Subject: Hand cutter for power cable up to 300 mm²

Hello,

Our cable crews cut copper and aluminium power cable in trenches and on trays, often where neither end of the cable can be reached. We need a hand-held ratchet cable cutter for them, about 10,000 a year. It is not for steel strand, and we never use it on live cable.

The largest cable is 300 mm² stranded copper, up to 35 mm over the sheath. Cutting it takes about 12 kN at the blade. The squeeze on the handles should stay within 350 N, and the handles should open no wider than 100 mm across the middle of the grips. The blade must keep its place while the hand takes a new squeeze.

A cut sometimes has to be abandoned. The user must be able to free the blade partway through with one finger, pushing with no more than 10 N.

The tool rides in a bag. With the handles shut it may be no longer than 370 mm, wherever the blade stands, and it may weigh 1.25 kg at most. The handles must stay shut in the bag until someone chooses to open them.

It lives outdoors, in rain and grit, and should last 10,000 cuts of the largest cable. Our repair bench must be able to change a worn moving blade with ordinary keys, without having to set the blade clearance by feel.

Regards,
Cable tools purchasing

The designer's answer:

## What 12 kN asks of a hand

The edges finally close about 25 mm from the blade pivot, so I take the cutting force at 28 mm: 12 kN × 28 mm = 336 Nm. A hand near the end of the handle works about 152 mm from its pin: 350 N × 152 mm = 53.2 Nm. The tool must therefore multiply torque by more than six, before friction.

| Option | At the brief's limits | Result |
|---|---|---|
| Two plain levers | 336 Nm / 350 N = 0.96 m handle | Far over 370 mm |
| Compound lever, one squeeze | 32.5° of handle at 8:1 gives 4° of blade; cutting a 35 mm cable needs about 85° | Cannot finish |
| Ratchet on the blade's rim | One tooth, 1.95°, a squeeze | Chosen; some 44 squeezes for a 35 mm cable |

## Getting round a cable with no free end

A fixed hook and a sickle-shaped moving blade share one bolt at the hook's tip. The sickle swings out, the cable goes into the hook, and the sickle's tail is fed back into the frame. The jaw has a radius of 20.5 mm, and its mouth passes a 40 mm cable.

The jaw reaches 33.2 + 20.5 = 53.7 mm from the bolt, so the toothed rim must lie outside that. At 74.8 mm radius, 12 kN at the cable needs 4.5 kN at the teeth. A separate ratchet wheel of 40 mm radius would need 8.4 kN.

## One tooth a squeeze

The rim has 185 teeth to the full circle, a pitch of 2.54 mm. The drive pawl hangs on a pin 9 mm from the handle pin. At the end of a squeeze its thrust has an arm of 8.6 mm and points 23° inward of the rim's tangent, which pulls it into the teeth. The torque ratio is 74.8 × cos 23° / 8.6 = 8.0.

With the hand 130 mm from the pin, 350 N would give 45.5 Nm × 8 / 28 mm = 13 kN without friction. I allow a little over a fifth for friction, which leaves about 10.2 kN. So 12 kN would need about 410 N.

Meeting 350 N at that arm would take a crank of about 9 × 350 / 410 = 7.7 mm. The 8 mm handle pin hole and the 7 mm pawl pin hole in the front cheek would then be 0.2 mm apart; at 9 mm there is 1.5 mm. I keep 9 mm and make the handles' necks 22 mm longer instead: 410 × 130 / 350 = 152 mm from pin to hand.

I therefore check the chain at 350 N × 152 mm = 53 Nm. Pawl thrust is 53 Nm / 8.6 mm = 6.2 kN at the end of a squeeze. If the blade stalls at the start, where the arm is 6.5 mm, it is 8.2 kN.

Four pawl teeth share the load. With a 0.55 mm bite on a 5 mm pawl, 5.7 kN of tangential force gives 5,700 / (4 × 0.55 × 5) = 520 MPa on the flanks. One tooth would see four times that, more than the hardened steel can bear. At the 8.2 kN stall the mean is 8,200 N × cos 25° / 11 mm² = about 680 MPa. The row of teeth lies square on the rim only at the end of a squeeze, so how they share that load has to be worked out with the thicker pawls.

A holding pawl with three teeth keeps the blade between squeezes. The handle swings 32.5° so that each full squeeze carries a tooth 0.6 mm past the holding pawl, and the drive pawl returns 0.45 mm behind the next. This margin costs hand span.

## Keeping the blades 0.1 mm apart

The bolt's ground shank is 11.1 mm long for two 5.5 mm blades. The nut clamps a washer on the shank's shoulder, so tightening does not close the gap. A firm pull on a plain key, 25 Nm, clamps with about 25 Nm / (0.2 × 8 mm) = 15.6 kN, or 690 MPa on the shoulder's 22.6 mm² ring. Into an ordinary washer the shoulder could sink above 8 Nm, so this one is hardened to 52 HRC and yields at about 1,500 MPa. The 4 mm key that holds the bolt takes the nut's whole torque and may twist from about 16 Nm, but a snug pull is enough, as the lock nut holds without preload. The cover's bent flange runs 0.2 mm from the rim's front face and stops the rim from lifting off the fixed blade.

## A frame made of the fixed blade

A separate back plate would put a bolted joint in the path of the cutting load. Instead, the hook's base is the back plate. The cover stands 12 mm in front and carries the other ends of the handle pin and release shaft. A 2.5 mm pocket in the base makes 14.5 mm of room for the 14 mm wide handles.

The fixed handle puts up to about 2.4 kN on each of its two fixings. An M5 screw at 6 kN preload holds only about 0.9 kN by friction at the seat, so stepped sleeves round the screws dowel the handle to the blade.

## Letting go, and staying shut

The holding pawl is keyed to a shaft, with a thumb lever outside the cover. As the handle opens fully, the drive pawl meets the handle pin and lifts off the rim. Pressing the lever then frees the blade both ways.

A knob with a cam locks the handles. A quarter turn puts the cam's round side under a catch on the moving handle. The catch presses through the knob's axis, so it cannot turn the knob. A ball clicks into a notch at each end.

## Materials and processes at 10,000 a year

| Pieces | Material | Process | What it asks of the shape |
|---|---|---|---|
| Both blades | 42CrMo4, 53 HRC | Forge, mill, harden, grind | Flat parting, stock on working faces |
| Pawls | 42CrMo4, 52 HRC | Blank, drill, broach teeth and keyed bore, harden | One outline, round corners |
| Blade bolt, handle pin, pawl pin | 42CrMo4 | Head, harden, grind | Stepped rounds |
| Release shaft, lock knob | 42CrMo4 | Turn and mill from bar | Knob from 13 mm hexagon |
| Thumb lever | 42CrMo4 | Investment cast, harden | Even sections |
| Handles | C45, 42 HRC | Blank, fold, drill, harden, grind bores | Open channel; holes after folding |
| Cover | S355 | Progressive die, mill flange edge | One thickness, 4 mm inside bend |
| Spring guide | S355 | Blank, drill | Flat |
| Washer | 42CrMo4, 52 HRC | Blank, harden, grind | Flat, faces parallel |
| Spacer, sleeves | C45 | Turn | Plain steps |
| Grips | TPE | Injection mould | 1° draft, one mould for both |
| Springs | Spring steel | Coil | Preload when fitted |

Bought parts are the M5 screws and domed nuts, M8 lock nut, needle roller, detent ball and retaining rings.

## Order of assembly

1. Press the handle pin into the fixed blade from behind.
2. Fit the drive pawl, its spring and pin, the spring guide and the return spring to the moving handle. Lay the handle on its pin.
3. Thread the fixed handle over the guide and push in the sleeves. Add the frame screws and spacer.
4. Fit the holding pawl with its spring, then the release shaft.
5. Fit the moving blade, bolt, washer and nut. Grease the pawls.
6. Fit the cover, domed nuts and circlip, then the thumb lever and its ring.
7. Fit the knob with its spring and ball, then its clip. Push on the grips.

## Check against the brief

| Target | Verdict |
|---|---|
| 35 mm cable, no free end | Met: the mouth passes 40 mm |
| 12 kN at no more than 350 N | **Missed** at mid-grip, with about 450 N; about 350 N at 152 mm from the pin, to be measured because the friction is assumed and nothing is to spare |
| Open span 100 mm | **Missed**: about 127 mm fully open, 115 mm where the pawl takes a new tooth; the longer necks cost about 12 mm of the full span. Less swing needs finer, weaker teeth, so I ask the buyer whether 127 mm will do |
| Blade keeps its place | Met after a full squeeze, with about 1.1 mm of fall-back; a short squeeze may gain nothing |
| Release within 10 N | About 5.5 N by calculation, to be tested. If the cable's spring-back loads the pawl, squeeze first, press the lever, then let the handles open |
| Length 370 mm | Met: 74.8 mm above the bolt with the tail upright + 280.5 mm below = 355 mm |
| Mass 1.25 kg | Met at the design mass of 1.13 kg, about 30 g of it in the longer necks. The thicker rim and pawls will add more, so the changed tool must be weighed |
| Handles stay shut | The cam lock holds them; they can still be squeezed. That the ball keeps the knob from turning when knocked isn't shown: its spring's force must be worked out, then tried in a bag |
| Rain and grit | To be tested: the pawl space is greased but open at the sides, and the blackened pieces rust once their oil washes off, so they need regular oiling or a better finish |
| 10,000 largest cuts | **Missed** by the sum below; to be tested with thicker teeth |
| Blade change with ordinary keys | Met by calculation: 13 mm nut, 4 mm hexagon key, clearance set by the shank at 11.1 − 2 × 5.5 = 0.1 mm, and a hardened washer that spares the torque wrench. Tolerances for the shank and both blades must still be fixed, as they add up in that gap. To be tested with plain keys, on the washer, on the nut's thread and on the bolt's 4 mm socket |

The teeth are the weak spot. I estimate up to 1,580 MPa at a rim root at 350 N on the grip's end, just above the yield of about 1,550 MPa, so there is no reserve. The long handles fit the length limit and ease the squeeze, but they also let a strong user overload the teeth. The rim and both pawls must therefore be thicker; how much has to be worked out for that user and 10,000 cuts, and it costs weight and depth. The pawl pin and the metal between the cheeks' holes, 1.5 mm in the front cheek and 2 mm in the rear one, which lies nearer the pawl and takes more of its thrust, need their own fatigue sum before release.

The thicker rim and pawls are not in the model that follows. They, the sums, tolerances and tests above and the buyer's answers on 127 mm and on 450 N at mid-grip must all come before its release.

design.py (build123d, millimetres) builds the pieces and their assembly, and ends with product, the parts list, where each made piece names the folder of its shop programs. Its other words: bodies: what moves as one, the first standing still; joins: how the copies of a body hold; joints: a tree, each at 0 in the pose drawn; after: joints that move first; holds_by: the pair that keeps a setting, or hand, or load; flexible: thin and springy; stops: copies that meet at the end of a range; loops: pins that close a linkage; followers: pushed along until they touch; springs: their two ends; order: each copy with the way it comes from, and how far; show: about six seconds of the product at work; stands: false if it is held, hung or bolted down; along: threaded on before the wire is fixed; yearly: how many are made in a year; spec: the ratings, loads, sizes and flows of such a product.

FILE: design.py
"""Ratchet cable cutter for copper and aluminium cable up to 300 mm2.

Pieces are drawn lying flat: x to the right, y toward the blades, z toward the cover.
The layout's origin is on the blade bolt's axis, in the fixed blade's shear face.
"""
from math import acos, asin, atan2, degrees, radians, tan

from build123d import *


def polar(radius, angle):
    return Vector(radius, 0).rotate(Axis.Z, angle)


def heading(way):
    return degrees(atan2(way.Y, way.X))


def within(place, point):
    """Where a point of the layout lies in the plan of the piece at place."""
    x, y, _ = (place.inverse() * Pos(point)).position
    return Vector(x, y)


# Layers
BLADE_T, SHEAR_GAP = 5.5, 0.1
BLADE_FRONT = SHEAR_GAP + BLADE_T
ROOM, COVER_T = 12, 2.5  # from the fixed blade to the cover
COVER_FRONT = ROOM + COVER_T
RUN = 0.03  # play of a ground pin in its bore
FLOAT = 0.15  # end play of what turns between the plates

# Frame; a corner of an outline is (x, y, radius)
PIVOT, LOCK, RELEASE = Vector(7.5, -93), Vector(26, -93.5), Vector(50.5, -82)
SCREWS = [Vector(-13.5, -84.5), Vector(55.5, -94), Vector(48, -114.5)]
BOLT_D, PIVOT_D, SCREW_D, SCREW_HOLE, SPACER_D = 10, 8, 5, 5.2, 8
SLEEVE_D, SPIGOT_D, SPIGOT_END = 8.5, 7, 0.3 - BLADE_T  # the sleeves dowel the fixed handle to the fixed blade
BASE = [(-25, -75.5, 6), (-13.5, -115.5, 14), (22, -119, 30), (51.5, -125, 8), (64, -93, 20)]

# Rim: saw teeth
RIM_R, TEETH = 74.8, 185
TOOTH_ANGLE = 360 / TEETH
FACE, RAMP = 3, -57  # lean from the radius of the flank that the pawls push, and of the one they slide over
TOOTH_DEPTH, ROOT_R = 1.15, 0.35  # to where the flanks would meet
BROACH_D = 16  # depth of the bars that cut the teeth

# Moving blade
BEVEL = 30
BEVEL_W = BLADE_T / tan(radians(BEVEL))
THROAT, THROAT_R, THROAT_RISE = Vector(13.5, -25.5), 16.5, 17
BOSS_R, BACK_ANGLE = THROAT.length - THROAT_R, 136
EDGE_START = 152  # where the bevel runs out, as an angle round the throat
TAIL_R, TAIL_BEVEL_R, TAIL_BLEND_R, TAIL_END = 61, 57, 34, (19.5, 25.5, 23)  # angles of the tip's outer corner, point and inner corner
LEAD_IN, LEAD_L = 20, 3.5  # chamfers on the tail's tip
OVAL, OVAL_SIZE, OVAL_TILT = Vector(-32, -40), (7, 12), -6

# Fixed blade
JAW, JAW_R, JAW_EDGE_START = Vector(12, -31), 20.5, 76
HOOK, HOOK_TIP_R = Vector(17, -38.5), JAW.length - JAW_R
HOOK_R, HOOK_END, WAIST = HOOK.length + HOOK_TIP_R, -8, (68, -66, 30)
JAW_END, LIP_L, LIP_R = -75, 18, 10  # the mouth passes a 40 mm cable
# The seat for the handles' rear cheeks keeps 2.7 from the release shaft's bore
SEAT, SEAT_FILLET = 2.5, 0.5
SEAT_WALL = [(76, -87.3), (52.2, -87.3, 6.5), (44.5, -96.5, 5), (32, -96.5, 4), (30.5, -71.5, 6.5), (1, -82, 6.5), (-23, -134)]

# Cover
FLANGE_AT, FLANGE_SLOPE, FLANGE_L, FLANGE_R = Vector(-14, -76.5), 7, 75, 4
FLANGE_DEPTH, COVER_CORNER = COVER_FRONT - BLADE_FRONT - 0.2, (66, -68, 2)
FLANGE_RAMP = (4, 1.2)  # leads the tail under the flange

# Handles: channels of folded sheet
SHEET, CHANNEL_W, FOLD_R = 2, 14, 3
REACH = 22  # length of neck that takes the hand from 130 to 152 from the handle pin
FOLD = FOLD_R + SHEET
SHANK_W, SHANK_L, SHANK_DRAFT = 18, 116, 0.5
BARBS, BARB_H, BARB_L = (100, 60), 0.8, 4  # depths at which they bite into the grip
MOVING_AT = Pos(PIVOT.X, PIVOT.Y, (ROOM - SEAT) / 2) * Rot(Z=-6)
FIXED_AT = Pos(35, -129, CHANNEL_W / 2 - SEAT) * Rot(Z=1.5) * Pos(0, -REACH)
MOVING_WEB, MOVING_MOUTH = -7.5, -32.5 - REACH
MOVING_WEB_TOP, FIXED_WEB_TOP = 8, 17 + REACH
MOVING_END = MOVING_MOUTH - SHANK_L
OPEN, SHUT = -23, 9.5  # swing from the locked position
STOP_ANGLE, STOP_FROM, STOP_TO = -22, 27.5, 33  # about the handle pin: where the handles' shoulders meet when shut

# Grips
GRIP_L, GRIP_T, GRIP_WALL, GRIP_DRAFT, GRIP_CORNERS = 129.5, 25, 3, 1, (2, 8)
GRIP_ROWS = [(0, 25.5), (8, 26.5), (15, 26.5), (22, 24.5), (30, 24), (42, 24), (54, 25), (66, 26), (78, 26.5), (90, 26), (102, 25.5), (116, 26.5), (GRIP_L, 27.5)]  # depth, width
COLLAR_STEPS, COLLAR_T = [(0, 27), (4, 28.5)], 30  # depth, width
GUARD_AT, GUARD_DROOP, GUARD_L, GUARD_W, GUARD_T, GUARD_R = Vector(1.5, -5), 15, 46, 37, 6.5, 15
MOUTH = (22, 22, 4)  # width, thickness, depth
END_SCOOP, END_SCOOP_R, PIP_R = 2.5, 45, 1.2
SOCKET_L, SOCKET_BITE = SHANK_L + 1, 0.2
FIXED_GRIP_AT = FIXED_AT * Rot(Z=-SHANK_DRAFT) * Pos(-GRIP_WALL, 0)
MOVING_GRIP_AT = MOVING_AT * Pos(MOVING_WEB, MOVING_MOUTH) * Rot(Y=180) * Rot(Z=SHANK_DRAFT) * Pos(-GRIP_WALL - SHANK_W, 0)

# Pawls, each drawn along x from its eye
PAWL_T, PAWL_PIN_D, PAWL_COLLAR_D, TOOTH_BITE, PAWL_ROOT_R = 5, 6, 7, 0.55, 0.25
PAWL_FRONT, PAWL_PIN_ENDS = SHEAR_GAP + PAWL_T, (0.25 - SEAT, ROOM - 0.25)
CRANK, CRANK_ANGLE = 9, -63  # from the handle pin to the pawl pin
DRIVE_EYE, DRIVE_EYE_R, DRIVE_TEETH, DRIVE_RANGE = PIVOT + polar(CRANK, CRANK_ANGLE), 4.8, 4, (-11.5, 19.2)  # it swings from the knob's neck to the handle pin
LIFT_FLANK = 2.25  # meets the handle pin 3 degrees before the handle is fully open
HOLD_HUB_R, HOLD_HORN, HOLD_TEETH, HOLD_RANGE = 7.5, 15, 3, (-8, 3)
HOLD_TIP = 45.3
DRIVE_TIP = HOLD_TIP - 7.5 * TOOTH_ANGLE
MESH = 2.5  # handle angle at which both pawls are seated: a squeeze carries a tooth 0.6 past the holding pawl, and the drive pawl returns 0.45 behind the next
TOE_IN = 1.2  # of the drive pawl's row of teeth, which then lies square on the rim at the end of a squeeze
DRIVE_LIFT = -0.4  # locked, it rides on the ramps
MESH_EYE = PIVOT + polar(CRANK, CRANK_ANGLE + MESH)
DRIVE_SEATED = Pos(MESH_EYE) * Rot(Z=heading(polar(RIM_R, DRIVE_TIP - 90) - MESH_EYE))
HOLD_SEATED = Pos(RELEASE) * Rot(Z=heading(polar(RIM_R, HOLD_TIP - 90) - RELEASE))
DRIVE_RIM = DRIVE_SEATED.inverse() * Rot(Z=DRIVE_TIP) * Pos(0, -RIM_R) * Rot(Z=TOE_IN) * Pos(0, RIM_R)
HOLD_RIM = HOLD_SEATED.inverse() * Rot(Z=HOLD_TIP)
DRIVE_AT = Pos(DRIVE_EYE.X, DRIVE_EYE.Y, SHEAR_GAP) * Rot(Z=DRIVE_SEATED.orientation.Z + DRIVE_LIFT)
HOLD_AT = Pos(Z=SHEAR_GAP) * HOLD_SEATED

# Return spring and its guide
GUIDE_PIN_D, GUIDE_PIN_L = 4, 13.8  # DIN 5402 needle roller, captive between the plates
GUIDE_T, GUIDE_HEAD, GUIDE_NECK, GUIDE_W, GUIDE_L = 3, 10.5, 6, 3.5, 41
GUIDE_EYE, GUIDE_EYE_D = Vector(2.5, -21.5), 4.1  # in the moving handle
GUIDE_HOLE, GUIDE_HOLE_D = 9.5 + REACH, 5.4  # in the fixed handle's web
GUIDE_TO = (FIXED_AT * Pos(0, GUIDE_HOLE)).position
GUIDE_FROM = (MOVING_AT * Pos(GUIDE_EYE.X, GUIDE_EYE.Y, GUIDE_TO.Z - MOVING_AT.position.Z)).position
GUIDE_AT = Pos(GUIDE_FROM) * Rot(Z=heading(GUIDE_TO - GUIDE_FROM))
GUIDE_RANGE = (-12.5, 23.5)  # as the handle swings
RETURN_D, RETURN_WIRE = 8.5, 1
RETURN_L = round((GUIDE_TO - GUIDE_FROM).length - GUIDE_NECK - 0.5, 1)

# Pawl springs: wire, coil radius, degrees coiled, hooked leg and straight leg
PAWL_SPRING, RELEASE_SPRING = (0.8, 4.1, 805, 6.5, 15), (1.1, 4.8, 805, 8, 14)
COIL_GAP, HOOK_L, HOOK_BEND, HOOK_PLAY = 0.1, 4, 1.5, 1  # the bend's radius in wires

# Lock knob
KNOB_AF, KNOB_H, KNOB_CHAMFER = 13, 23.5, 0.6
CAM_D, CAM_L, CAM_FLAT, NECK_D, KNOB_PLAY = 11, 6, 3, 6, 0.1
CAM_R, NECK_R = (CAM_D - KNOB_PLAY) / 2, (NECK_D - KNOB_PLAY) / 2
KNOB_AT, UNLOCK = Pos(LOCK) * Rot(Z=-90), -90  # locked, the cam's flat faces down; unlocked, it faces the handle pin
CATCH_ANGLE, CATCH_L = 33, 1.1  # where the handle's front cheek lies on the cam; its tip passes the flat by 0.6
BALL_D, BALL_HOLE, BALL_DEPTH, BALL_Z, CLICK = 3, 3.1, 8.5, ROOM + 0.8, 0.6  # detent across the cam
BALL_AT, DETENT_D, DETENT_WIRE = CAM_R + CLICK - BALL_D / 2, 2.9, 0.45
DETENT_AT, DETENT_L = KNOB_AT * Pos(0, CAM_R - BALL_DEPTH, BALL_Z) * Rot(X=-90), BALL_DEPTH + CLICK - BALL_D
CLIP_D, CLIP_OUTER, CLIP_T = 4, 9, 0.7  # DIN 6799 4 clip
CLIP_Z = -BLADE_T - FLOAT - CLIP_T
KNOB_END = CLIP_Z - 1.7

# Release shaft and thumb lever
SHAFT_D, SHAFT_END, SHAFT_FLAT, COLLAR_D = 7, 26.5, 0.8, 8
LEVER_D, LEVER_H, LEVER_L, LEVER_W, LEVER_T, LEVER_TILT = 14, 9, 30, 4.5, 6.5, 9
LEVER_Z = COVER_FRONT + FLOAT
LEVER_KEY = HOLD_AT.orientation.Z - LEVER_TILT
RING_WIRE, RING_GROOVE = 0.8, 6.2  # DIN 7993 A7 ring
RING_Z = LEVER_Z + LEVER_H + RING_WIRE / 2 + 0.2

# Blade bolt and handle pin
BOLT_HEAD_D, BOLT_HEAD_H = 14.5, 6
BOLT_THREAD, BOLT_END, BOLT_SOCKET, WASHER_T = 8, -18, (4, 3), 1.6  # M8 lock nut and washer; hexagon socket across and deep
PIN_HEAD_D, PIN_HEAD_H, PIN_SEAT_D = 12, 2.5, PIVOT_D + 0.02  # pressed into the fixed blade
PIN_END, CIRCLIP_D, CIRCLIP_T, CIRCLIP_Z = 17.5, 7.6, 0.8, COVER_FRONT + 0.25  # DIN 471 8 circlip


def spring_place(spring, axis, rest, rest_d):
    """A pawl spring round its axis, turned so that its straight leg lies against a pin."""
    wire, coil_r, turn, *_ = spring
    way = within(Pos(axis), rest)
    leg = heading(way) + degrees(asin((coil_r + wire / 2 + rest_d / 2) / way.length))
    return Pos(axis.X, axis.Y, PAWL_FRONT + wire) * Rot(Z=leg - 90 - turn)


def spring_tips(spring):
    """The hook's tip and the straight leg's."""
    wire, coil_r, turn, hook_leg, rest_leg = spring
    return Pos(coil_r, -hook_leg, -HOOK_L), Rot(Z=turn) * Pos(coil_r, rest_leg, (wire + COIL_GAP) * turn / 360)


def hook_hole(spring, spring_at, pawl_at):
    """Size and place of the hole in a pawl, on whose wall the spring's hook bears."""
    hook = spring_tips(spring)[0]
    return spring[0] + HOOK_PLAY, within(pawl_at, (spring_at * Pos(polar(HOOK_PLAY / 2, heading(hook.position) - 90)) * hook).position)


DRIVE_SPRING_AT = spring_place(PAWL_SPRING, DRIVE_EYE, GUIDE_FROM, GUIDE_PIN_D)
HOLD_SPRING_AT = spring_place(RELEASE_SPRING, RELEASE, SCREWS[1], SLEEVE_D - RUN)
DRIVE_HOOK = hook_hole(PAWL_SPRING, DRIVE_SPRING_AT, DRIVE_AT)
HOLD_HOOK = hook_hole(RELEASE_SPRING, HOLD_SPRING_AT, HOLD_AT)

FIXED_BLADE_HOLES = [(BOLT_D, Vector(0, 0)), (PIVOT_D, PIVOT), (NECK_D, LOCK), (SHAFT_D, RELEASE), (SCREW_HOLE, SCREWS[0]), *[(SPIGOT_D, at) for at in SCREWS[1:]]]
COVER_HOLES = [(PIVOT_D, PIVOT), (SHAFT_D, RELEASE), *[(SCREW_HOLE, at) for at in SCREWS]]
HANDLE_EYE = within(MOVING_AT, DRIVE_EYE)
# Holes through the handles: in the front cheek, in the rear one, and where
MOVING_HOLES = [(PIVOT_D, PIVOT_D, Vector(0, 0)), (PAWL_COLLAR_D, PAWL_PIN_D, HANDLE_EYE), (GUIDE_EYE_D, GUIDE_EYE_D, GUIDE_EYE)]
FIXED_HOLES = [(SLEEVE_D, SPIGOT_D, within(FIXED_AT, at)) for at in SCREWS[1:]]


def corner(point, radius=0):
    return (point.X, point.Y, radius)


def placed(place, *corners):
    return [corner((place * Pos(x, y)).position, radius) for x, y, radius in corners]


def rounded(corners):
    """A face from corners (x, y) or (x, y, radius)."""
    with BuildLine() as line:
        FilletPolyline([c[:2] for c in corners], radius=[c[2] if len(c) > 2 else 0 for c in corners], close=True)
    face = Face(line.wire())
    return face if face.normal_at().Z > 0 else -face


def turned(profile):
    """A round piece from its profile (r, z)."""
    with BuildPart() as piece:
        with BuildSketch(Plane.XZ):
            add(rounded(profile))
        revolve()
    return piece.part


def flank(angle, lean, depth, radius=0):
    """A corner on one flank of the tooth gap that lies so many degrees from straight down."""
    return corner(Vector((TOOTH_DEPTH - depth) * tan(radians(lean)), depth - RIM_R).rotate(Axis.Z, angle), radius)


def tooth_gap():
    return rounded([flank(0, RAMP, -0.1), flank(0, FACE, TOOTH_DEPTH, ROOT_R), flank(0, FACE, -0.1)])


def sickle(start, tail_r, end):
    """The moving blade's inner line: round the throat, straight on, and into the tail's arc."""
    out = polar(1, THROAT_RISE - 90)
    blend = THROAT_RISE - 90 + degrees(acos((THROAT.dot(out) + THROAT_R - TAIL_BLEND_R) / (tail_r - TAIL_BLEND_R)))
    with BuildLine() as line:
        throat = CenterArc(THROAT, THROAT_R, start, 270 + THROAT_RISE - start)
        straight = Line(throat @ 1, polar(tail_r - TAIL_BLEND_R, blend) + out * TAIL_BLEND_R)
        TangentArc(straight @ 1, polar(tail_r, blend), tangent=straight % 1)
        CenterArc((0, 0), tail_r, blend, end - blend)
    return line.wire()


def moving_edge():
    return sickle(EDGE_START, TAIL_BEVEL_R, TAIL_END[1] + 6)


def fixed_edge():
    """The fixed blade's edge as seen from behind, turned over about x."""
    with BuildLine() as line:
        jaw = CenterArc((JAW.X, -JAW.Y), JAW_R, -JAW_EDGE_START, JAW_EDGE_START - JAW_END)
        PolarLine(jaw @ 1, LIP_L + 24, 90 - JAW_END)
    return line.wire()


def bevel(edge):
    """What a bevel takes off along an edge at z = 0 with the metal on its right, and the cone in which it runs out."""
    across = Plane(edge @ 0, x_dir=(edge % 0).rotate(Axis.Z, -90), z_dir=-(edge % 0))
    with BuildPart() as cut:
        with BuildSketch(across):
            Polygon((0, 0), (BEVEL_W, BLADE_T), (-BEVEL_W, BLADE_T), align=None)
        sweep(path=edge)
        with BuildSketch(across):
            Polygon((0, 0), (BEVEL_W, BLADE_T), (0, BLADE_T), align=None)
        revolve(axis=Axis(edge @ 0, (0, 0, -1)), revolution_arc=180)
    return cut.part


def moving_outline():
    inner = sickle(heading(-THROAT), TAIL_R, TAIL_END[2])
    with BuildSketch() as outline:
        with BuildLine():
            add(inner)
            rim = ThreePointArc(polar(RIM_R, BACK_ANGLE + degrees(acos(BOSS_R / RIM_R))), (0, -RIM_R), polar(RIM_R, TAIL_END[0]))
            FilletPolyline(rim @ 1, polar((RIM_R + TAIL_R) / 2 + 2, TAIL_END[1]), inner @ 1, radius=1.5)
            back = Line(rim @ 0, polar(BOSS_R, BACK_ANGLE))
            TangentArc(back @ 1, inner @ 0, tangent=back % 1)
        make_face()
    return outline.face()


def make_moving_blade():
    """The shear face is z = 0."""
    with BuildPart() as blade:
        with BuildSketch():
            add(moving_outline())
            with Locations(OVAL):
                Ellipse(*OVAL_SIZE, rotation=OVAL_TILT, mode=Mode.SUBTRACT)
        extrude(amount=BLADE_T)
        add(bevel(moving_edge()), mode=Mode.SUBTRACT)
        Hole(BOLT_D / 2)
        with BuildSketch():
            with PolarLocations(0, TEETH, HOLD_TIP):
                add(tooth_gap())
        extrude(amount=BLADE_T, mode=Mode.SUBTRACT)
        with BuildSketch(Plane(polar(RIM_R + 1, TAIL_END[1]), x_dir=polar(1, TAIL_END[1] + 90), z_dir=polar(1, TAIL_END[1]))):
            for z, side in ((0, 1), (BLADE_T, -1)):
                add(rounded([(-LEAD_L, z), (LEAD_L, z), (LEAD_L, z + side * 2 * LEAD_L * tan(radians(LEAD_IN)))]))
        extrude(amount=TAIL_BEVEL_R - RIM_R, mode=Mode.SUBTRACT)
    return blade.part


def fixed_outline():
    with BuildSketch() as outline:
        with BuildLine():
            back = CenterArc(HOOK, HOOK_R, HOOK_END, heading(-HOOK) - HOOK_END)
            tip = TangentArc(back @ 1, polar(HOOK_TIP_R, heading(JAW)), tangent=back % 1)
            jaw = TangentArc(tip @ 1, JAW + polar(JAW_R, JAW_END), tangent=tip % 1)
            base = [corner(jaw @ 1 + polar(LIP_L, JAW_END - 90), LIP_R), *BASE, WAIST]
            FilletPolyline(jaw @ 1, *[c[:2] for c in base], back @ 0, radius=[c[2] for c in base])
        make_face()
    return outline.face()


def seat_outline():
    return rounded([*SEAT_WALL, (SEAT_WALL[0][0], SEAT_WALL[-1][1])])


def make_fixed_blade():
    """The shear face is z = 0; the bevel is on the back."""
    with BuildPart() as blade:
        extrude(fixed_outline(), BLADE_T, dir=(0, 0, -1))
        add(bevel(fixed_edge()).rotate(Axis.X, 180), mode=Mode.SUBTRACT)
        seat = extrude(seat_outline(), -SEAT, mode=Mode.PRIVATE)
        add(seat.fillet(SEAT_FILLET, seat.edges().group_by(Axis.Z)[0]), mode=Mode.SUBTRACT)
        for d, at in FIXED_BLADE_HOLES:
            with Locations(at):
                Hole(d / 2)
    return blade.part


def cover_outline():
    """The cover's flat face, up to the bend."""
    return rounded([corner(FLANGE_AT), *BASE, COVER_CORNER, corner(FLANGE_AT + polar(FLANGE_L, FLANGE_SLOPE))])


def lock_hole():
    """A tooth stops the cam's flat at each end of its turn, where a notch takes the ball."""
    with BuildSketch() as hole:
        Circle(CAM_D / 2)
        add(rounded([(-CAM_FLAT, -CAM_FLAT, 0.5), (-CAM_D, -CAM_FLAT), (-CAM_FLAT, -CAM_D)]), mode=Mode.SUBTRACT)
        with Locations(polar(BALL_AT, 0), polar(BALL_AT, UNLOCK)):
            Circle(BALL_D / 2)
    return Pos(LOCK) * hole.face()


def make_cover():
    """The inner face is z = 0; the flange's milled edge keeps the rim from lifting off the fixed blade."""
    outer, edge = FLANGE_R + COVER_T, COVER_T - FLANGE_DEPTH
    with BuildPart() as cover:
        extrude(cover_outline(), COVER_T)
        with BuildSketch(Plane(FLANGE_AT, x_dir=polar(1, FLANGE_SLOPE + 90), z_dir=polar(1, FLANGE_SLOPE))):
            add(rounded([(0, COVER_T), (outer, COVER_T, outer), (outer, edge), (FLANGE_R, edge), (FLANGE_R, 0, FLANGE_R), (0, 0)]))
        extrude(amount=FLANGE_L)
        with BuildSketch(Plane(FLANGE_AT, x_dir=polar(1, FLANGE_SLOPE), z_dir=polar(1, FLANGE_SLOPE - 90))):
            add(rounded([(0, edge), (FLANGE_RAMP[0], edge), (0, edge + FLANGE_RAMP[1])]))
        extrude(amount=-outer, mode=Mode.SUBTRACT)
        extrude(lock_hole(), COVER_T, dir=(0, 0, 1), mode=Mode.SUBTRACT)
        for d, at in COVER_HOLES:
            with Locations(at):
                Hole(d / 2)
    return cover.part


def shank_width(depth):
    """From the channel's web to its open edges, at a depth in the grip."""
    return SHANK_W - 2 * depth * tan(radians(SHANK_DRAFT))


def shank_edge(web, mouth):
    """A cheek's open edge inside the grip, from its end upward; the barbs' ramps face the end."""
    barbs = [point for depth in BARBS for point in ((0, depth + BARB_L), (BARB_H, depth + 0.5), (0, depth))]
    return [(web + shank_width(SHANK_L), mouth - SHANK_L, 3), *[(web + shank_width(depth) + out, mouth - depth) for out, depth in barbs]]

def moving_cheeks():
    """Both have a shoulder that meets the fixed handle's when shut. Locked, the front one's catch lies on the cam; open, the rear one's lug lies on the knob's neck."""
    fold, lock = MOVING_WEB + FOLD, within(MOVING_AT, LOCK)
    throat = lock.length - CAM_R - 1
    shut = MOVING_AT.inverse() * Pos(PIVOT) * Rot(Z=STOP_ANGLE - SHUT)
    locked = Pos(lock) * Rot(Z=heading(lock) - CATCH_ANGLE) * Pos(-CAM_R, 0)
    opened = Rot(Z=heading(lock) + degrees(asin(NECK_R / lock.length)) - OPEN)
    shank = [(fold, MOVING_WEB_TOP), (fold, MOVING_END), *shank_edge(MOVING_WEB, MOVING_MOUTH), (MOVING_WEB + shank_width(12), MOVING_MOUTH - 12, 10), (7, MOVING_MOUTH, 15), (10, -22, 8)]
    shoulder = placed(shut, (STOP_TO - 1, -6, 3), (STOP_TO, 0, 1), (throat, 0, 4))
    catch = placed(locked, (0, -3, 3), (0, CATCH_L, 1), (-10, 4, 8))
    lug = placed(opened, (throat, 0, 3), (lock.length + 2, 0, 1), (lock.length + 2, 5, 3))
    return [rounded([*shank, *shoulder, *head, (fold, MOVING_WEB_TOP + 2.5, 2)]) for head in (catch, lug)]

def fixed_cheek():
    upper, lower = (at for *_, at in FIXED_HOLES)
    shoulder = placed(FIXED_AT.inverse() * Pos(PIVOT) * Rot(Z=STOP_ANGLE), (STOP_FROM, 6, 2), (STOP_FROM, 0, 1), (STOP_TO + 1.5, 0, 1))
    return rounded([(FOLD, -SHANK_L), *shank_edge(0, 0), (SHANK_W, 0, 10), corner(lower + (7, -4), 10), corner(upper + (8.5, 6.2), 6), corner(upper + (-3, 6.2), 6),
                    corner(upper + (-11, -3.8), 5), *shoulder, (FOLD, FIXED_WEB_TOP)])


def channel(web, bottom, top, front, rear, holes):
    """A web at x = web, folded to two cheeks, with holes through both."""
    with BuildPart() as handle:
        with BuildSketch(Plane.XZ.offset(-top)):
            with Locations((web + CHANNEL_W, 0)):
                RectangleRounded(2 * CHANNEL_W, CHANNEL_W, FOLD)
                RectangleRounded(2 * (CHANNEL_W - SHEET), CHANNEL_W - 2 * SHEET, FOLD_R, mode=Mode.SUBTRACT)
            split(bisect_by=Plane.YZ.offset(web + FOLD), keep=Keep.BOTTOM)
        extrude(amount=top - bottom)
        for cheek, z in ((front, CHANNEL_W / 2 - SHEET), (rear, -CHANNEL_W / 2)):
            extrude(Pos(Z=z) * cheek, SHEET)
        for front_d, rear_d, at in holes:
            with Locations(at):
                Hole(rear_d / 2)
                Cylinder(front_d / 2, CHANNEL_W, align=(Align.CENTER, Align.CENTER, Align.MIN), mode=Mode.SUBTRACT)
    return handle.part


def make_moving_handle():
    return channel(MOVING_WEB, MOVING_END, MOVING_WEB_TOP, *moving_cheeks(), MOVING_HOLES)


def make_fixed_handle():
    with BuildPart() as handle:
        add(channel(0, -SHANK_L, FIXED_WEB_TOP, fixed_cheek(), fixed_cheek(), FIXED_HOLES))
        with BuildSketch(Plane.YZ):
            with Locations((GUIDE_HOLE, 0)):
                Circle(GUIDE_HOLE_D / 2)
        extrude(amount=FOLD, mode=Mode.SUBTRACT)
    return handle.part


def grip_outside():
    """The inner face is x = 0 and the mouth y = 0; the mould parts at z = 0."""
    lean = tan(radians(GRIP_DRAFT))
    droop = polar(1, -GUARD_DROOP)
    with BuildPart() as guard:
        with BuildSketch(Plane(GUARD_AT, x_dir=droop, z_dir=polar(1, -90 - GUARD_DROOP))):
            add(rounded([(0, 0), (GUARD_L, 0), (GUARD_L - GUARD_W / 2 * lean, GUARD_W / 2, GUARD_R), (GUARD_W / 2 * lean, GUARD_W / 2, 3.5)]))
        extrude(amount=GUARD_T / 2, both=True)
        draft(guard.faces().sort_by(SortBy.AREA)[-2:], Plane.XY, GRIP_DRAFT)
        fillet([e for f in guard.faces().sort_by(SortBy.AREA)[-2:] for e in f.edges() if e.center().Z > 0.1], 2.5)
    with BuildPart() as collar:
        for depth, width in COLLAR_STEPS:
            with BuildSketch(Plane.XZ.offset(depth)):
                add(rounded([(1, 0), (width, 0), (width - COLLAR_T / 2 * lean, COLLAR_T / 2, 2), (1, COLLAR_T / 2, 3)]))
            step = extrude(amount=GUARD_L, mode=Mode.PRIVATE)
            add(step.fillet(1, step.edges().group_by(Axis.Y)[-1].filter_by(lambda e: e.center().Z > 0.1)))
        split(bisect_by=Plane(GUARD_AT, z_dir=polar(1, 90 - GUARD_DROOP)))
    with BuildPart() as grip:
        for depth, width in GRIP_ROWS:
            with BuildSketch(Plane.XZ.offset(depth)):
                add(rounded([(0, 0), (width, 0), (width - GRIP_T / 2 * lean, GRIP_T / 2, GRIP_CORNERS[1]), (GRIP_T / 2 * lean, GRIP_T / 2, GRIP_CORNERS[0])]))
        loft()
        with Locations((GRIP_ROWS[-1][1] / 2, END_SCOOP - GRIP_L - END_SCOOP_R)):
            Cone(END_SCOOP_R, END_SCOOP_R + GRIP_T * lean, GRIP_T, align=(Align.CENTER, Align.CENTER, Align.MIN), mode=Mode.SUBTRACT)
        fillet(grip.faces().filter_by(GeomType.CONE)[0].edges().filter_by(lambda e: e.center().Z > 0.1), 1.5)
        add(guard.part)
        add(collar.part)
        mirror(about=Plane.XY)
        with Locations((COLLAR_STEPS[1][1] - PIP_R / 2, -COLLAR_STEPS[1][0] - 2 * PIP_R)):
            Sphere(PIP_R)
    return grip.part


def grip_socket():
    """The room for the handle, tight on it all round; the barbs bite into the soft wall."""
    with BuildPart() as socket:
        for depth in (0, SOCKET_L):
            with BuildSketch(Plane.XZ.offset(depth)):
                with Locations((GRIP_WALL + SHANK_W / 2, 0)):
                    RectangleRounded(shank_width(depth) - 2 * SOCKET_BITE, CHANNEL_W - 2 * SOCKET_BITE, 0.5)
        loft()
        with BuildSketch(Plane.XZ):
            with Locations((GRIP_WALL - 0.3 + MOUTH[0] / 2, 0)):
                RectangleRounded(*MOUTH[:2], 1.5)
        extrude(amount=MOUTH[2], taper=GRIP_DRAFT)
    return socket.part


def make_grip():
    with BuildPart() as grip:
        add(grip_outside())
        add(grip_socket(), mode=Mode.SUBTRACT)
    return grip.part


def pawl_nose(rim, teeth):
    """Corners of the pad in which a pawl's teeth are broached, with stock over their crests."""
    half = (teeth - 1) * TOOTH_ANGLE / 2
    pad = ((half + 1, 4, 3), (half + 1.2, -TOOTH_BITE - 0.5, 1), (-half - 1, -TOOTH_BITE - 0.5, 1))
    return placed(rim, *[corner(polar(RIM_R + out, angle - 90), radius) for angle, out, radius in pad])


def pawl_broach(rim, teeth):
    """What the broach takes off the pad: it forms flanks, roots and crests, and runs out at both ends."""
    angles = [(k - (teeth - 1) / 2) * TOOTH_ANGLE for k in range(teeth)]
    root = TOOTH_DEPTH - radians(TOOTH_ANGLE) * RIM_R / (tan(radians(FACE)) - tan(radians(RAMP)))
    saw = [c for a in angles for c in (flank(a, RAMP, TOOTH_BITE), flank(a, FACE, TOOTH_BITE), flank(a, FACE, root, PAWL_ROOT_R))]
    first, last = angles[0] - 3 * TOOTH_ANGLE, angles[-1] + 2 * TOOTH_ANGLE
    return rim * rounded([flank(first, 0, BROACH_D), flank(first, 0, root), flank(angles[0], RAMP, root), *saw, flank(last, 0, root), flank(last, 0, BROACH_D)])


def drive_outline(stock=0):
    """It bends round the handle pin and the knob's neck. The ground flank just ahead of the eye meets the pin as the handle opens fully, which lifts the pawl off the rim."""
    upper = LIFT_FLANK + stock
    with BuildSketch() as outline:
        add(rounded([(0, -DRIVE_EYE_R), (6.5, -DRIVE_EYE_R, 10), (13, -2.6, 10), (22, -2.6, 20), (40, -4.5, 20), *pawl_nose(DRIVE_RIM, DRIVE_TEETH),
                     (15, 4.5, 10), (9.5, upper, 4), (0, upper)]))
        Circle(DRIVE_EYE_R)
        fillet(outline.vertices().filter_by_position(Axis.X, 1, DRIVE_EYE_R), 2)
    return outline.face()


def hold_outline():
    """A fork in its tail straddles a sleeve, which stops it both ways."""
    sleeve = within(HOLD_AT, SCREWS[1])
    horns = [corner(polar(HOLD_HORN, heading(sleeve) + side * 48), 3) for side in (-1, 1)]
    with BuildSketch() as outline:
        add(rounded([(4, -HOLD_HUB_R, 20), *pawl_nose(HOLD_RIM, HOLD_TEETH), (2, HOLD_HUB_R, 20), horns[0], corner(sleeve * 1.1), horns[1]]))
        with BuildLine(mode=Mode.PRIVATE) as swing:
            CenterArc((0, 0), sleeve.length, heading(sleeve) - HOLD_RANGE[1], HOLD_RANGE[1] - HOLD_RANGE[0])
        SlotArc(swing.edge(), SLEEVE_D, mode=Mode.SUBTRACT)
    return outline.face()


def keyed(d):
    """A round with one flat, toward +x."""
    with BuildSketch() as section:
        Circle(d / 2)
        split(bisect_by=Plane.YZ.offset(d / 2 - SHAFT_FLAT), keep=Keep.BOTTOM)
    return section.face()


def pawl(outline, broach, eye, hook_d, hook):
    with BuildPart() as piece:
        with BuildSketch():
            add(outline)
            add([eye, broach], mode=Mode.SUBTRACT)
        extrude(amount=PAWL_T)
        with Locations(hook):
            Hole(hook_d / 2)
    return piece.part


def make_drive_pawl():
    return pawl(drive_outline(), pawl_broach(DRIVE_RIM, DRIVE_TEETH), Circle(PAWL_PIN_D / 2), *DRIVE_HOOK)


def make_holding_pawl():
    return pawl(hold_outline(), pawl_broach(HOLD_RIM, HOLD_TEETH), keyed(SHAFT_D), *HOLD_HOOK)


def torsion_spring(wire, coil_r, turn, hook_leg, rest_leg):
    """One leg hooks into the pawl, the other lies against a pin."""
    with BuildPart() as spring:
        with BuildLine() as path:
            coil = Helix(wire + COIL_GAP, (wire + COIL_GAP) * turn / 360, coil_r)
            FilletPolyline((coil_r, -hook_leg, -HOOK_L), (coil_r, -hook_leg), coil @ 0, radius=HOOK_BEND * wire)
            leg = Line(coil @ 1, coil @ 1 + polar(rest_leg, turn + 90))
        with BuildSketch(Plane(leg @ 1, z_dir=leg % 1)):
            Circle(wire / 2)
        sweep(path=path.wire())
    return spring.part


def make_pawl_spring():
    return torsion_spring(*PAWL_SPRING)


def make_release_spring():
    return torsion_spring(*RELEASE_SPRING)


def guide_outline():
    head, stem = GUIDE_HEAD / 2, GUIDE_W / 2
    side = [(-head, -head, head - 0.5), (GUIDE_NECK, -head, 1), (GUIDE_NECK, -stem, 0.6), (GUIDE_L, -stem, stem - 0.5)]
    return rounded([*side, *[(x, -y, r) for x, y, r in reversed(side)]])


def make_spring_guide():
    with BuildPart() as guide:
        extrude(guide_outline(), GUIDE_T / 2, both=True)
        Hole(GUIDE_EYE_D / 2)
    return guide.part


def tube(outer, bore, length):
    with BuildPart() as piece:
        with BuildSketch():
            Circle(outer / 2)
            Circle(bore / 2, mode=Mode.SUBTRACT)
        extrude(amount=length)
    return piece.part


def make_return_spring():
    return tube(RETURN_D, RETURN_D - 2 * RETURN_WIRE, RETURN_L)


def make_detent_spring():
    return tube(DETENT_D, DETENT_D - 2 * DETENT_WIRE, DETENT_L)


def make_spacer():
    return tube(SPACER_D, SCREW_HOLE, ROOM)


def make_sleeve():
    """A hollow dowel: it fits both cheeks and the fixed blade, and its shoulder clamps the rear cheek on the seat."""
    bore, body, spigot, shoulder = SCREW_HOLE / 2, (SLEEVE_D - RUN) / 2, (SPIGOT_D - RUN) / 2, SHEET - SEAT
    return turned([(bore, ROOM), (body, ROOM), (body, shoulder), (spigot, shoulder), (spigot, SPIGOT_END + 0.3), (spigot - 0.3, SPIGOT_END), (bore, SPIGOT_END)])


def make_washer():
    """It is hardened, so that the blade bolt's shoulder doesn't sink into it."""
    return tube(16, 8.4, WASHER_T)


def make_thumb_lever():
    edge = LEVER_W / 2
    with BuildPart() as lever:
        with BuildSketch():
            Circle(LEVER_D / 2)
        extrude(amount=LEVER_H)
        fillet(lever.edges().group_by(Axis.Z)[-1], 0.8)
        with BuildSketch(Plane.XY.offset(LEVER_H - 1)):
            add(rounded([(0, -edge), (LEVER_L - 3, -edge, 3), (LEVER_L, 0.5, 1), (LEVER_L - 3, edge, 3), (0, edge)]))
        extrude(amount=-LEVER_T)
        fillet(lever.edges().filter_by_position(Axis.X, LEVER_D / 2, LEVER_L).filter_by(Plane.XY), 0.6)
        extrude(Rot(Z=LEVER_KEY) * keyed(SHAFT_D), LEVER_H, mode=Mode.SUBTRACT)
    return lever.part


def make_blade_bolt():
    """The nut clamps the washer on the shank's shoulder, so the ground shank alone sets the gap between the blades. A key in the tip holds it meanwhile."""
    head, shank, thread, top = BOLT_HEAD_D / 2, (BOLT_D - RUN) / 2, BOLT_THREAD / 2, BLADE_FRONT + BOLT_HEAD_H
    with BuildPart() as bolt:
        add(turned([(0, top), (head, top, 0.6), (head, BLADE_FRONT), (shank, BLADE_FRONT), (shank, -BLADE_T), (thread, -BLADE_T),
                    (thread, BOLT_END + 0.8), (thread - 0.8, BOLT_END), (0, BOLT_END)]))
        with BuildSketch(Plane.XY.offset(BOLT_END)):
            RegularPolygon(BOLT_SOCKET[0] / 2, 6, major_radius=False)
        extrude(amount=BOLT_SOCKET[1], mode=Mode.SUBTRACT)
    return bolt.part


def make_handle_pin():
    head, seat, shank, back = PIN_HEAD_D / 2, PIN_SEAT_D / 2, (PIVOT_D - RUN) / 2, -BLADE_T - PIN_HEAD_H
    with BuildPart() as pin:
        add(turned([(0, PIN_END), (shank - 0.4, PIN_END), (shank, PIN_END - 0.4), (shank, -SEAT), (seat, -SEAT), (seat, -BLADE_T),
                    (head, -BLADE_T), (head, back, 0.6), (0, back)]))
        add(Pos(Z=CIRCLIP_Z) * tube(PIN_HEAD_D, CIRCLIP_D, CIRCLIP_T + 0.1), mode=Mode.SUBTRACT)
    return pin.part


def make_pawl_pin():
    """It is captive between the plates; its collar carries the spring and keeps the pawl in line with the rim."""
    small, large, step = (PAWL_PIN_D - RUN) / 2, (PAWL_COLLAR_D - RUN) / 2, PAWL_FRONT + 0.1
    back, front = PAWL_PIN_ENDS
    return turned([(0, front), (large - 0.2, front), (large, front - 0.2), (large, step), (small, step), (small, back + 0.2), (small - 0.2, back), (0, back)])


def make_release_shaft():
    """Flats key the holding pawl and the thumb lever."""
    journal, collar, step = (SHAFT_D - RUN) / 2, COLLAR_D / 2, PAWL_FRONT + 0.1
    with BuildPart() as shaft:
        add(turned([(0, SHAFT_END), (journal - 0.4, SHAFT_END), (journal, SHAFT_END - 0.4), (journal, ROOM - FLOAT), (collar, ROOM - FLOAT), (collar, step),
                    (journal, step), (journal, 0.4 - BLADE_T), (journal - 0.4, -BLADE_T), (0, -BLADE_T)]))
        add(Pos(Z=RING_Z - RING_WIRE / 2 - 0.05) * tube(COLLAR_D, RING_GROOVE, RING_WIRE + 0.1), mode=Mode.SUBTRACT)
        for start, end in ((-BLADE_T, step), (COVER_FRONT, SHAFT_END)):
            with Locations((journal - SHAFT_FLAT, 0, start)):
                Box(SHAFT_D, SHAFT_D, end - start, align=(Align.MIN, Align.CENTER, Align.MIN), mode=Mode.SUBTRACT)
    return shaft.part


def make_lock_knob():
    """The cam's round side holds the handle's front cheek; its flat, toward +x, lets the cheek pass."""
    top, cam_back = COVER_FRONT + KNOB_H, COVER_FRONT - CAM_L
    with BuildPart() as knob:
        with BuildSketch(Plane.XY.offset(COVER_FRONT)):
            RegularPolygon(KNOB_AF / 2, 6, major_radius=False)
        extrude(amount=KNOB_H)
        crown = KNOB_AF / 2 - KNOB_CHAMFER / 2
        add(turned([(crown, top), (crown + 2, top - 2 * KNOB_CHAMFER), (crown + 2, top)]), mode=Mode.SUBTRACT)
        add(turned([(0, COVER_FRONT), (CAM_R, COVER_FRONT), (CAM_R, cam_back), (NECK_R, cam_back), (NECK_R, KNOB_END + 0.4), (NECK_R - 0.4, KNOB_END), (0, KNOB_END)]))
        add(Pos(Z=CLIP_Z - 0.05) * tube(CAM_D, CLIP_D, CLIP_T + 0.05), mode=Mode.SUBTRACT)
        with Locations((CAM_FLAT, 0, COVER_FRONT)):
            Box(CAM_D, CAM_D, CAM_L, align=(Align.MIN, Align.CENTER, Align.MAX), mode=Mode.SUBTRACT)
        with Locations(Pos(0, CAM_R, BALL_Z) * Rot(X=-90)):
            Hole(BALL_HOLE / 2, BALL_DEPTH)
    return knob.part


# Bought parts, to their standards' sizes
def nut(across, height, crown, thread, thread_l):
    with BuildPart() as piece:
        with BuildSketch():
            RegularPolygon(across / 2, 6, major_radius=False)
        extrude(amount=height)
        add(turned([(0, 0), (across / 2, 0), (0.6 * across, 0.06 * across), (0.6 * across, height - 0.06 * across), (across / 2, height), (0, height)]), mode=Mode.INTERSECT)
        add(turned([(0, height), *crown]))
        with BuildSketch():
            Circle(thread / 2)
        extrude(amount=thread_l, mode=Mode.SUBTRACT)
    return piece.part


def make_dome_nut():
    return nut(8, 4, [(3.8, 4), (3.8, 10, 3.7), (0, 10)], SCREW_D, 6)


def make_lock_nut():
    return nut(13, 6.8, [(6.1, 6.8), (6.1, 9.2, 1), (0, 9.2)], BOLT_THREAD, 9.2)


def make_screw():
    with BuildPart() as screw:
        add(turned([(0, -25), (1.9, -25), (SCREW_D / 2, -24.4), (SCREW_D / 2, 0), (4.75, 0), (4.75, 0.4), (3.4, 2.75, 2.5), (0, 2.75)]))
        with BuildSketch(Plane.XY.offset(2.75)):
            RegularPolygon(1.5, 6, major_radius=False)
        extrude(amount=-1.8, mode=Mode.SUBTRACT)
    return screw.part


def make_circlip():
    with BuildPart() as clip:
        with BuildSketch():
            with Locations((-0.3, 0)):
                Circle(CIRCLIP_D / 2 + 1.2)
            with Locations((4.7, 2), (4.7, -2)):
                Circle(1.6)
                Circle(0.6, mode=Mode.SUBTRACT)
            Circle(CIRCLIP_D / 2, mode=Mode.SUBTRACT)
            Rectangle(CIRCLIP_D, 1.2, align=(Align.MIN, Align.CENTER), mode=Mode.SUBTRACT)
        extrude(amount=CIRCLIP_T)
    return clip.part


def make_e_clip():
    with BuildPart() as clip:
        add(tube(CLIP_OUTER, CLIP_D, CLIP_T))
        Box(CLIP_OUTER, 3.3, 2 * CLIP_T, align=(Align.MIN, Align.CENTER, Align.CENTER), mode=Mode.SUBTRACT)
    return clip.part


def make_guide_pin():
    return turned([(0, 0), (GUIDE_PIN_D / 2, 0, 0.3), (GUIDE_PIN_D / 2, GUIDE_PIN_L, 0.3), (0, GUIDE_PIN_L)])


def make_snap_ring():
    with BuildPart() as ring:
        with BuildSketch(Plane.XZ):
            with Locations(((RING_GROOVE + RING_WIRE) / 2, 0)):
                Circle(RING_WIRE / 2)
        revolve(revolution_arc=325)
    return ring.part


UPRIGHT = Pos(Z=-(FIXED_GRIP_AT * Pos(0, 1 - GRIP_L)).position.Y) * Rot(X=90)


def on(axis, z=0):
    """The place on one of the frame's axes, in the upright tool."""
    return UPRIGHT * Pos(axis.X, axis.Y, z)


def spot(place):
    return list((UPRIGHT * place).position)

if __name__ == "__main__":
    BOLT = Vector(0, 0)
    grip, screw, dome_nut, sleeve = make_grip(), make_screw(), make_dome_nut(), make_sleeve()
    assembly = Compound(children=[
        on(BOLT) * make_fixed_blade(),  # Fixed blade-1
        on(BOLT, SHEAR_GAP) * make_moving_blade(),  # Moving blade-1
        on(BOLT) * make_blade_bolt(),  # Blade bolt-1
        on(BOLT, -BLADE_T - WASHER_T) * make_washer(),  # Washer-1
        on(BOLT, -BLADE_T - WASHER_T) * Rot(X=180) * make_lock_nut(),  # Lock nut-1
        on(BOLT, ROOM) * make_cover(),  # Cover-1
        *[on(at, -BLADE_T) * Rot(X=180) * screw for at in SCREWS],  # Frame screw
        *[on(at, COVER_FRONT) * dome_nut for at in SCREWS],  # Dome nut
        on(SCREWS[0]) * make_spacer(),  # Spacer-1
        *[on(at) * sleeve for at in SCREWS[1:]],  # Sleeve
        UPRIGHT * FIXED_AT * make_fixed_handle(),  # Fixed handle-1
        UPRIGHT * MOVING_AT * make_moving_handle(),  # Moving handle-1
        *[UPRIGHT * at * grip for at in (FIXED_GRIP_AT, MOVING_GRIP_AT)],  # Grip
        on(PIVOT) * make_handle_pin(),  # Handle pin-1
        on(PIVOT, CIRCLIP_Z + 0.05) * make_circlip(),  # Circlip-1
        UPRIGHT * DRIVE_AT * make_drive_pawl(),  # Drive pawl-1
        on(DRIVE_EYE) * make_pawl_pin(),  # Pawl pin-1
        UPRIGHT * HOLD_AT * make_holding_pawl(),  # Holding pawl-1
        UPRIGHT * DRIVE_SPRING_AT * make_pawl_spring(),  # Pawl spring-1
        UPRIGHT * HOLD_SPRING_AT * make_release_spring(),  # Release spring-1
        on(RELEASE) * Rot(HOLD_AT.orientation) * make_release_shaft(),  # Release shaft-1
        on(RELEASE, LEVER_Z) * Rot(Z=LEVER_TILT) * make_thumb_lever(),  # Thumb lever-1
        on(RELEASE, RING_Z) * Rot(Z=105) * make_snap_ring(),  # Snap ring-1
        on(GUIDE_FROM, MOVING_AT.position.Z - GUIDE_PIN_L / 2) * make_guide_pin(),  # Guide pin-1
        UPRIGHT * GUIDE_AT * make_spring_guide(),  # Spring guide-1
        UPRIGHT * GUIDE_AT * Pos(GUIDE_NECK, 0) * Rot(Y=90) * make_return_spring(),  # Return spring-1
        UPRIGHT * KNOB_AT * make_lock_knob(),  # Lock knob-1
        UPRIGHT * DETENT_AT * make_detent_spring(),  # Detent spring-1
        UPRIGHT * KNOB_AT * Pos(0, BALL_AT, BALL_Z) * Sphere(BALL_D / 2),  # Detent ball-1
        on(LOCK, CLIP_Z) * make_e_clip(),  # E-clip-1
    ])

BROWN, DARK_BROWN, BLACK = "#b9705e paint", "#7a554a paint", "blackened steel"
ALLOY, CARBON = "alloy steel 42CrMo4", "steel C45"
MADE = {
    "Fixed blade": (ALLOY, BROWN), "Moving blade": (ALLOY, BROWN),
    "Blade bolt": (ALLOY, DARK_BROWN), "Handle pin": (ALLOY, DARK_BROWN), "Pawl pin": (ALLOY, BLACK), "Release shaft": (ALLOY, BLACK),
    "Drive pawl": (ALLOY, BLACK), "Holding pawl": (ALLOY, BROWN), "Thumb lever": (ALLOY, DARK_BROWN), "Lock knob": (ALLOY, BLACK),
    "Cover": ("structural steel S355", "black paint"), "Fixed handle": (CARBON, BLACK), "Moving handle": (CARBON, BLACK), "Spring guide": ("structural steel S355", BLACK),
    "Spacer": (CARBON, BROWN), "Sleeve": (CARBON, BLACK), "Washer": (ALLOY, BLACK),
    "Grip": ("TPE", "black plastic"),
    "Return spring": ("spring steel", BLACK), "Pawl spring": ("spring steel", BLACK), "Release spring": ("spring steel", BLACK), "Detent spring": ("spring steel", BLACK),
}
PIECES = {name: {"folder": name.lower().replace(" ", "_"), "material": material, "finish": finish} for name, (material, finish) in MADE.items()}
PIECES["Pawl spring"]["flexible"] = PIECES["Release spring"]["flexible"] = True
PIECES["Blade bolt"]["threads"] = [{"male": True, "d": BOLT_THREAD, "pitch": 1.25, "from": [0, 0, BOLT_END], "to": [0, 0, -BLADE_T - WASHER_T]}]
AXIS, FRONT, BACK = [0, -1, 0], [0, -1, 0], [0, 1, 0]
(DRIVE_HOOKED, DRIVE_RESTS), (HOLD_HOOKED, HOLD_RESTS) = spring_tips(PAWL_SPRING), spring_tips(RELEASE_SPRING)
FED, TAKE_UP, OVERRUN = 27 * TOOTH_ANGLE, -15.5, 0.9  # the blade is fed by hand; each squeeze then drives it one tooth and the overrun, which it gives back
ALONG_GUIDE, ALONG_DETENT = list((UPRIGHT * GUIDE_AT).x_axis.direction), list((UPRIGHT * DETENT_AT).z_axis.direction)

product = {
    "name": "Ratchet cable cutter",
    "yearly": 10000,
    "pieces": {
        **PIECES,
        "Frame screw": {"bought": "ISO7380 M5x25"},  # with a locking patch on the thread
        "Dome nut": {"bought": "DIN1587 M5", "finish": "chrome"},
        "Lock nut": {"bought": "ISO7040 M8", "finish": BLACK},
        "Guide pin": {"bought": "DIN 5402 needle roller 4 x 13.8", "material": "bearing steel 100Cr6", "finish": "steel"},
        "Detent ball": {"bought": "BALL 3"},
        "E-clip": {"bought": "DIN6799 4", "finish": BLACK},
        "Circlip": {"bought": "DIN 471 circlip 8 x 0.8", "material": "spring steel", "finish": BLACK, "flexible": True},
        "Snap ring": {"bought": "DIN 7993 A7 wire snap ring", "material": "spring steel", "finish": BLACK, "flexible": True},
    },
    "bodies": {
        "frame": ["Fixed blade-1"],
        "blade": ["Moving blade-1"],
        "handle": ["Moving handle-1", "Grip-2", "Pawl pin-1", "Guide pin-1"],  # the pins are free to turn in the cheeks
        "drive pawl": ["Drive pawl-1"],
        "release": ["Holding pawl-1", "Release shaft-1", "Thumb lever-1", "Snap ring-1"],
        "guide": ["Spring guide-1"],
        "knob": ["Lock knob-1", "E-clip-1"],
        "ball": ["Detent ball-1"],
    },
    "joins": [["Grip-1", "Fixed handle-1", "snap"], ["Grip-2", "Moving handle-1", "snap"], ["Handle pin-1", "Fixed blade-1", "press"],
              ["Circlip-1", "Handle pin-1", "snap"], ["Snap ring-1", "Release shaft-1", "snap"], ["E-clip-1", "Lock knob-1", "snap"]],
    "joints": [
        {"name": "lock", "type": "hinge", "on": "frame", "moves": "knob", "at": spot(Pos(LOCK)), "axis": AXIS, "range": [UNLOCK, 0], "holds_by": ["Detent ball-1", "Cover-1"]},
        {"name": "detent", "type": "slide", "on": "knob", "moves": "ball", "at": spot(DETENT_AT), "axis": ALONG_DETENT, "range": [-1, 0]},
        # The lock only keeps the handle from opening; it can still be squeezed
        {"name": "squeeze", "type": "hinge", "on": "frame", "moves": "handle", "at": spot(Pos(PIVOT)), "axis": AXIS, "range": [OPEN, SHUT], "after": {"lock": UNLOCK}},
        {"name": "cut", "type": "hinge", "on": "frame", "moves": "blade", "at": spot(Pos()), "axis": AXIS, "holds_by": ["Holding pawl-1", "Moving blade-1"]},
        {"name": "drive", "type": "hinge", "on": "handle", "moves": "drive pawl", "at": spot(Pos(DRIVE_EYE)), "axis": AXIS, "range": DRIVE_RANGE},
        {"name": "hold", "type": "hinge", "on": "frame", "moves": "release", "at": spot(Pos(RELEASE)), "axis": AXIS, "range": HOLD_RANGE},
        {"name": "guide", "type": "hinge", "on": "handle", "moves": "guide", "at": spot(GUIDE_AT), "axis": AXIS, "range": GUIDE_RANGE},
    ],
    "loops": [{"between": ["guide", "frame"], "type": "slot", "at": spot(Pos(GUIDE_TO)), "axis": AXIS, "along": ALONG_GUIDE}],
    "stops": [{"joint": "squeeze", "at": OPEN, "between": ["Moving handle-1", "Lock knob-1"]}, {"joint": "squeeze", "at": SHUT, "between": ["Moving handle-1", "Fixed handle-1"]},
              *[{"joint": "lock", "at": at, "between": ["Lock knob-1", "Cover-1"]} for at in (UNLOCK, 0)],
              *[{"joint": "hold", "at": at, "between": ["Holding pawl-1", "Sleeve-1"]} for at in HOLD_RANGE]],
    "followers": [{"joint": "drive", "between": ["Drive pawl-1", "Moving blade-1", "Handle pin-1"], "toward": 1},
                  {"joint": "hold", "between": ["Holding pawl-1", "Moving blade-1"], "toward": 1},
                  {"joint": "detent", "between": ["Detent ball-1", "Cover-1"], "toward": 1}],
    "springs": [
        {"copy": "Return spring-1", "from": ["guide", spot(GUIDE_AT * Pos(GUIDE_NECK, 0))], "to": ["frame", spot(GUIDE_AT * Pos(GUIDE_NECK + RETURN_L, 0))]},
        {"copy": "Pawl spring-1", "from": ["handle", spot(DRIVE_SPRING_AT * DRIVE_RESTS)], "to": ["drive pawl", spot(DRIVE_SPRING_AT * DRIVE_HOOKED)]},
        {"copy": "Release spring-1", "from": ["frame", spot(HOLD_SPRING_AT * HOLD_RESTS)], "to": ["release", spot(HOLD_SPRING_AT * HOLD_HOOKED)]},
        {"copy": "Detent spring-1", "from": ["knob", spot(DETENT_AT)], "to": ["ball", spot(DETENT_AT * Pos(Z=DETENT_L))]},
    ],
    "order": [
        {"put": ["Fixed blade-1"]},
        {"put": ["Handle pin-1"], "from": BACK, "travel": 30},
        {"group": "drive pawl", "steps": [{"put": ["Drive pawl-1"]}, {"put": ["Pawl spring-1"], "from": FRONT, "travel": 10}]},
        {"group": "moving handle", "steps": [
            {"put": ["Moving handle-1"]},
            {"put": ["@drive pawl"], "from": [1, 0, 0], "travel": 40},
            {"put": ["Pawl pin-1"], "from": FRONT, "travel": 20},
            {"put": ["Spring guide-1"], "from": ALONG_GUIDE, "travel": 30},
            {"put": ["Guide pin-1"], "from": FRONT, "travel": 20},
            {"put": ["Return spring-1"], "from": ALONG_GUIDE, "travel": 40}]},
        {"put": ["@moving handle"], "from": FRONT, "travel": 30},
        {"put": ["Fixed handle-1"], "from": ALONG_GUIDE, "travel": 50},
        {"put": ["Sleeve-1", "Sleeve-2"], "from": FRONT, "travel": 25},
        {"put": ["Frame screw-1", "Frame screw-2", "Frame screw-3"], "from": BACK, "travel": 30},
        {"put": ["Spacer-1"], "from": FRONT, "travel": 25},
        {"group": "holding pawl", "steps": [{"put": ["Holding pawl-1"]}, {"put": ["Release spring-1"], "from": FRONT, "travel": 10}]},
        {"put": ["@holding pawl"], "path": [[0, 0, 7], [0, -30, 0]]},
        {"put": ["Release shaft-1"], "from": FRONT, "travel": 30},
        {"put": ["Moving blade-1"], "from": FRONT, "travel": 30},
        {"put": ["Blade bolt-1"], "from": FRONT, "travel": 30},
        {"put": ["Washer-1"], "from": BACK, "travel": 20},
        {"put": ["Lock nut-1"], "from": BACK, "travel": 20},
        {"put": ["Cover-1"], "from": FRONT, "travel": 30},
        {"put": ["Dome nut-1", "Dome nut-2", "Dome nut-3"], "from": FRONT, "travel": 15},
        {"put": ["Circlip-1"], "from": FRONT, "travel": 10},
        {"put": ["Thumb lever-1"], "from": FRONT, "travel": 15},
        {"put": ["Snap ring-1"], "from": FRONT, "travel": 10},
        {"group": "knob", "steps": [{"put": ["Lock knob-1"]}, {"put": ["Detent spring-1"], "from": ALONG_DETENT, "travel": 15}, {"put": ["Detent ball-1"], "from": ALONG_DETENT, "travel": 10}]},
        {"put": ["@knob"], "from": FRONT, "travel": 30},
        {"put": ["E-clip-1"], "from": [-1, 0, 0], "travel": 12},
        {"put": ["Grip-1"], "from": list(-(UPRIGHT * FIXED_AT).y_axis.direction), "travel": 120},
        {"put": ["Grip-2"], "from": list(-(UPRIGHT * MOVING_AT).y_axis.direction), "travel": 120},
    ],
    "show": [{"move": {"lock": UNLOCK}, "seconds": 0.5}, {"move": {"squeeze": OPEN}, "seconds": 0.3}, {"move": {"hold": HOLD_RANGE[0]}, "seconds": 0.2},
             {"move": {"cut": -130}, "seconds": 1}, {"move": {"cut": FED}, "seconds": 1.2}, {"move": {"hold": 0}, "seconds": 0.2},
             *[step for k in range(1, 8) for step in (
                 {"move": {"squeeze": TAKE_UP}, "seconds": 0.05},
                 {"move": {"squeeze": SHUT, "cut": FED + k * TOOTH_ANGLE + OVERRUN}, "seconds": 0.25},
                 {"move": {"squeeze": MESH, "cut": FED + k * TOOTH_ANGLE}, "seconds": 0.05},
                 {"move": {"squeeze": OPEN}, "seconds": 0.15})]],
    "spec": {"size": [None, None, 309], "grams": 1130, "loads": [{"joint": "squeeze", "newtons": 350}]},
    "stands": False,
}
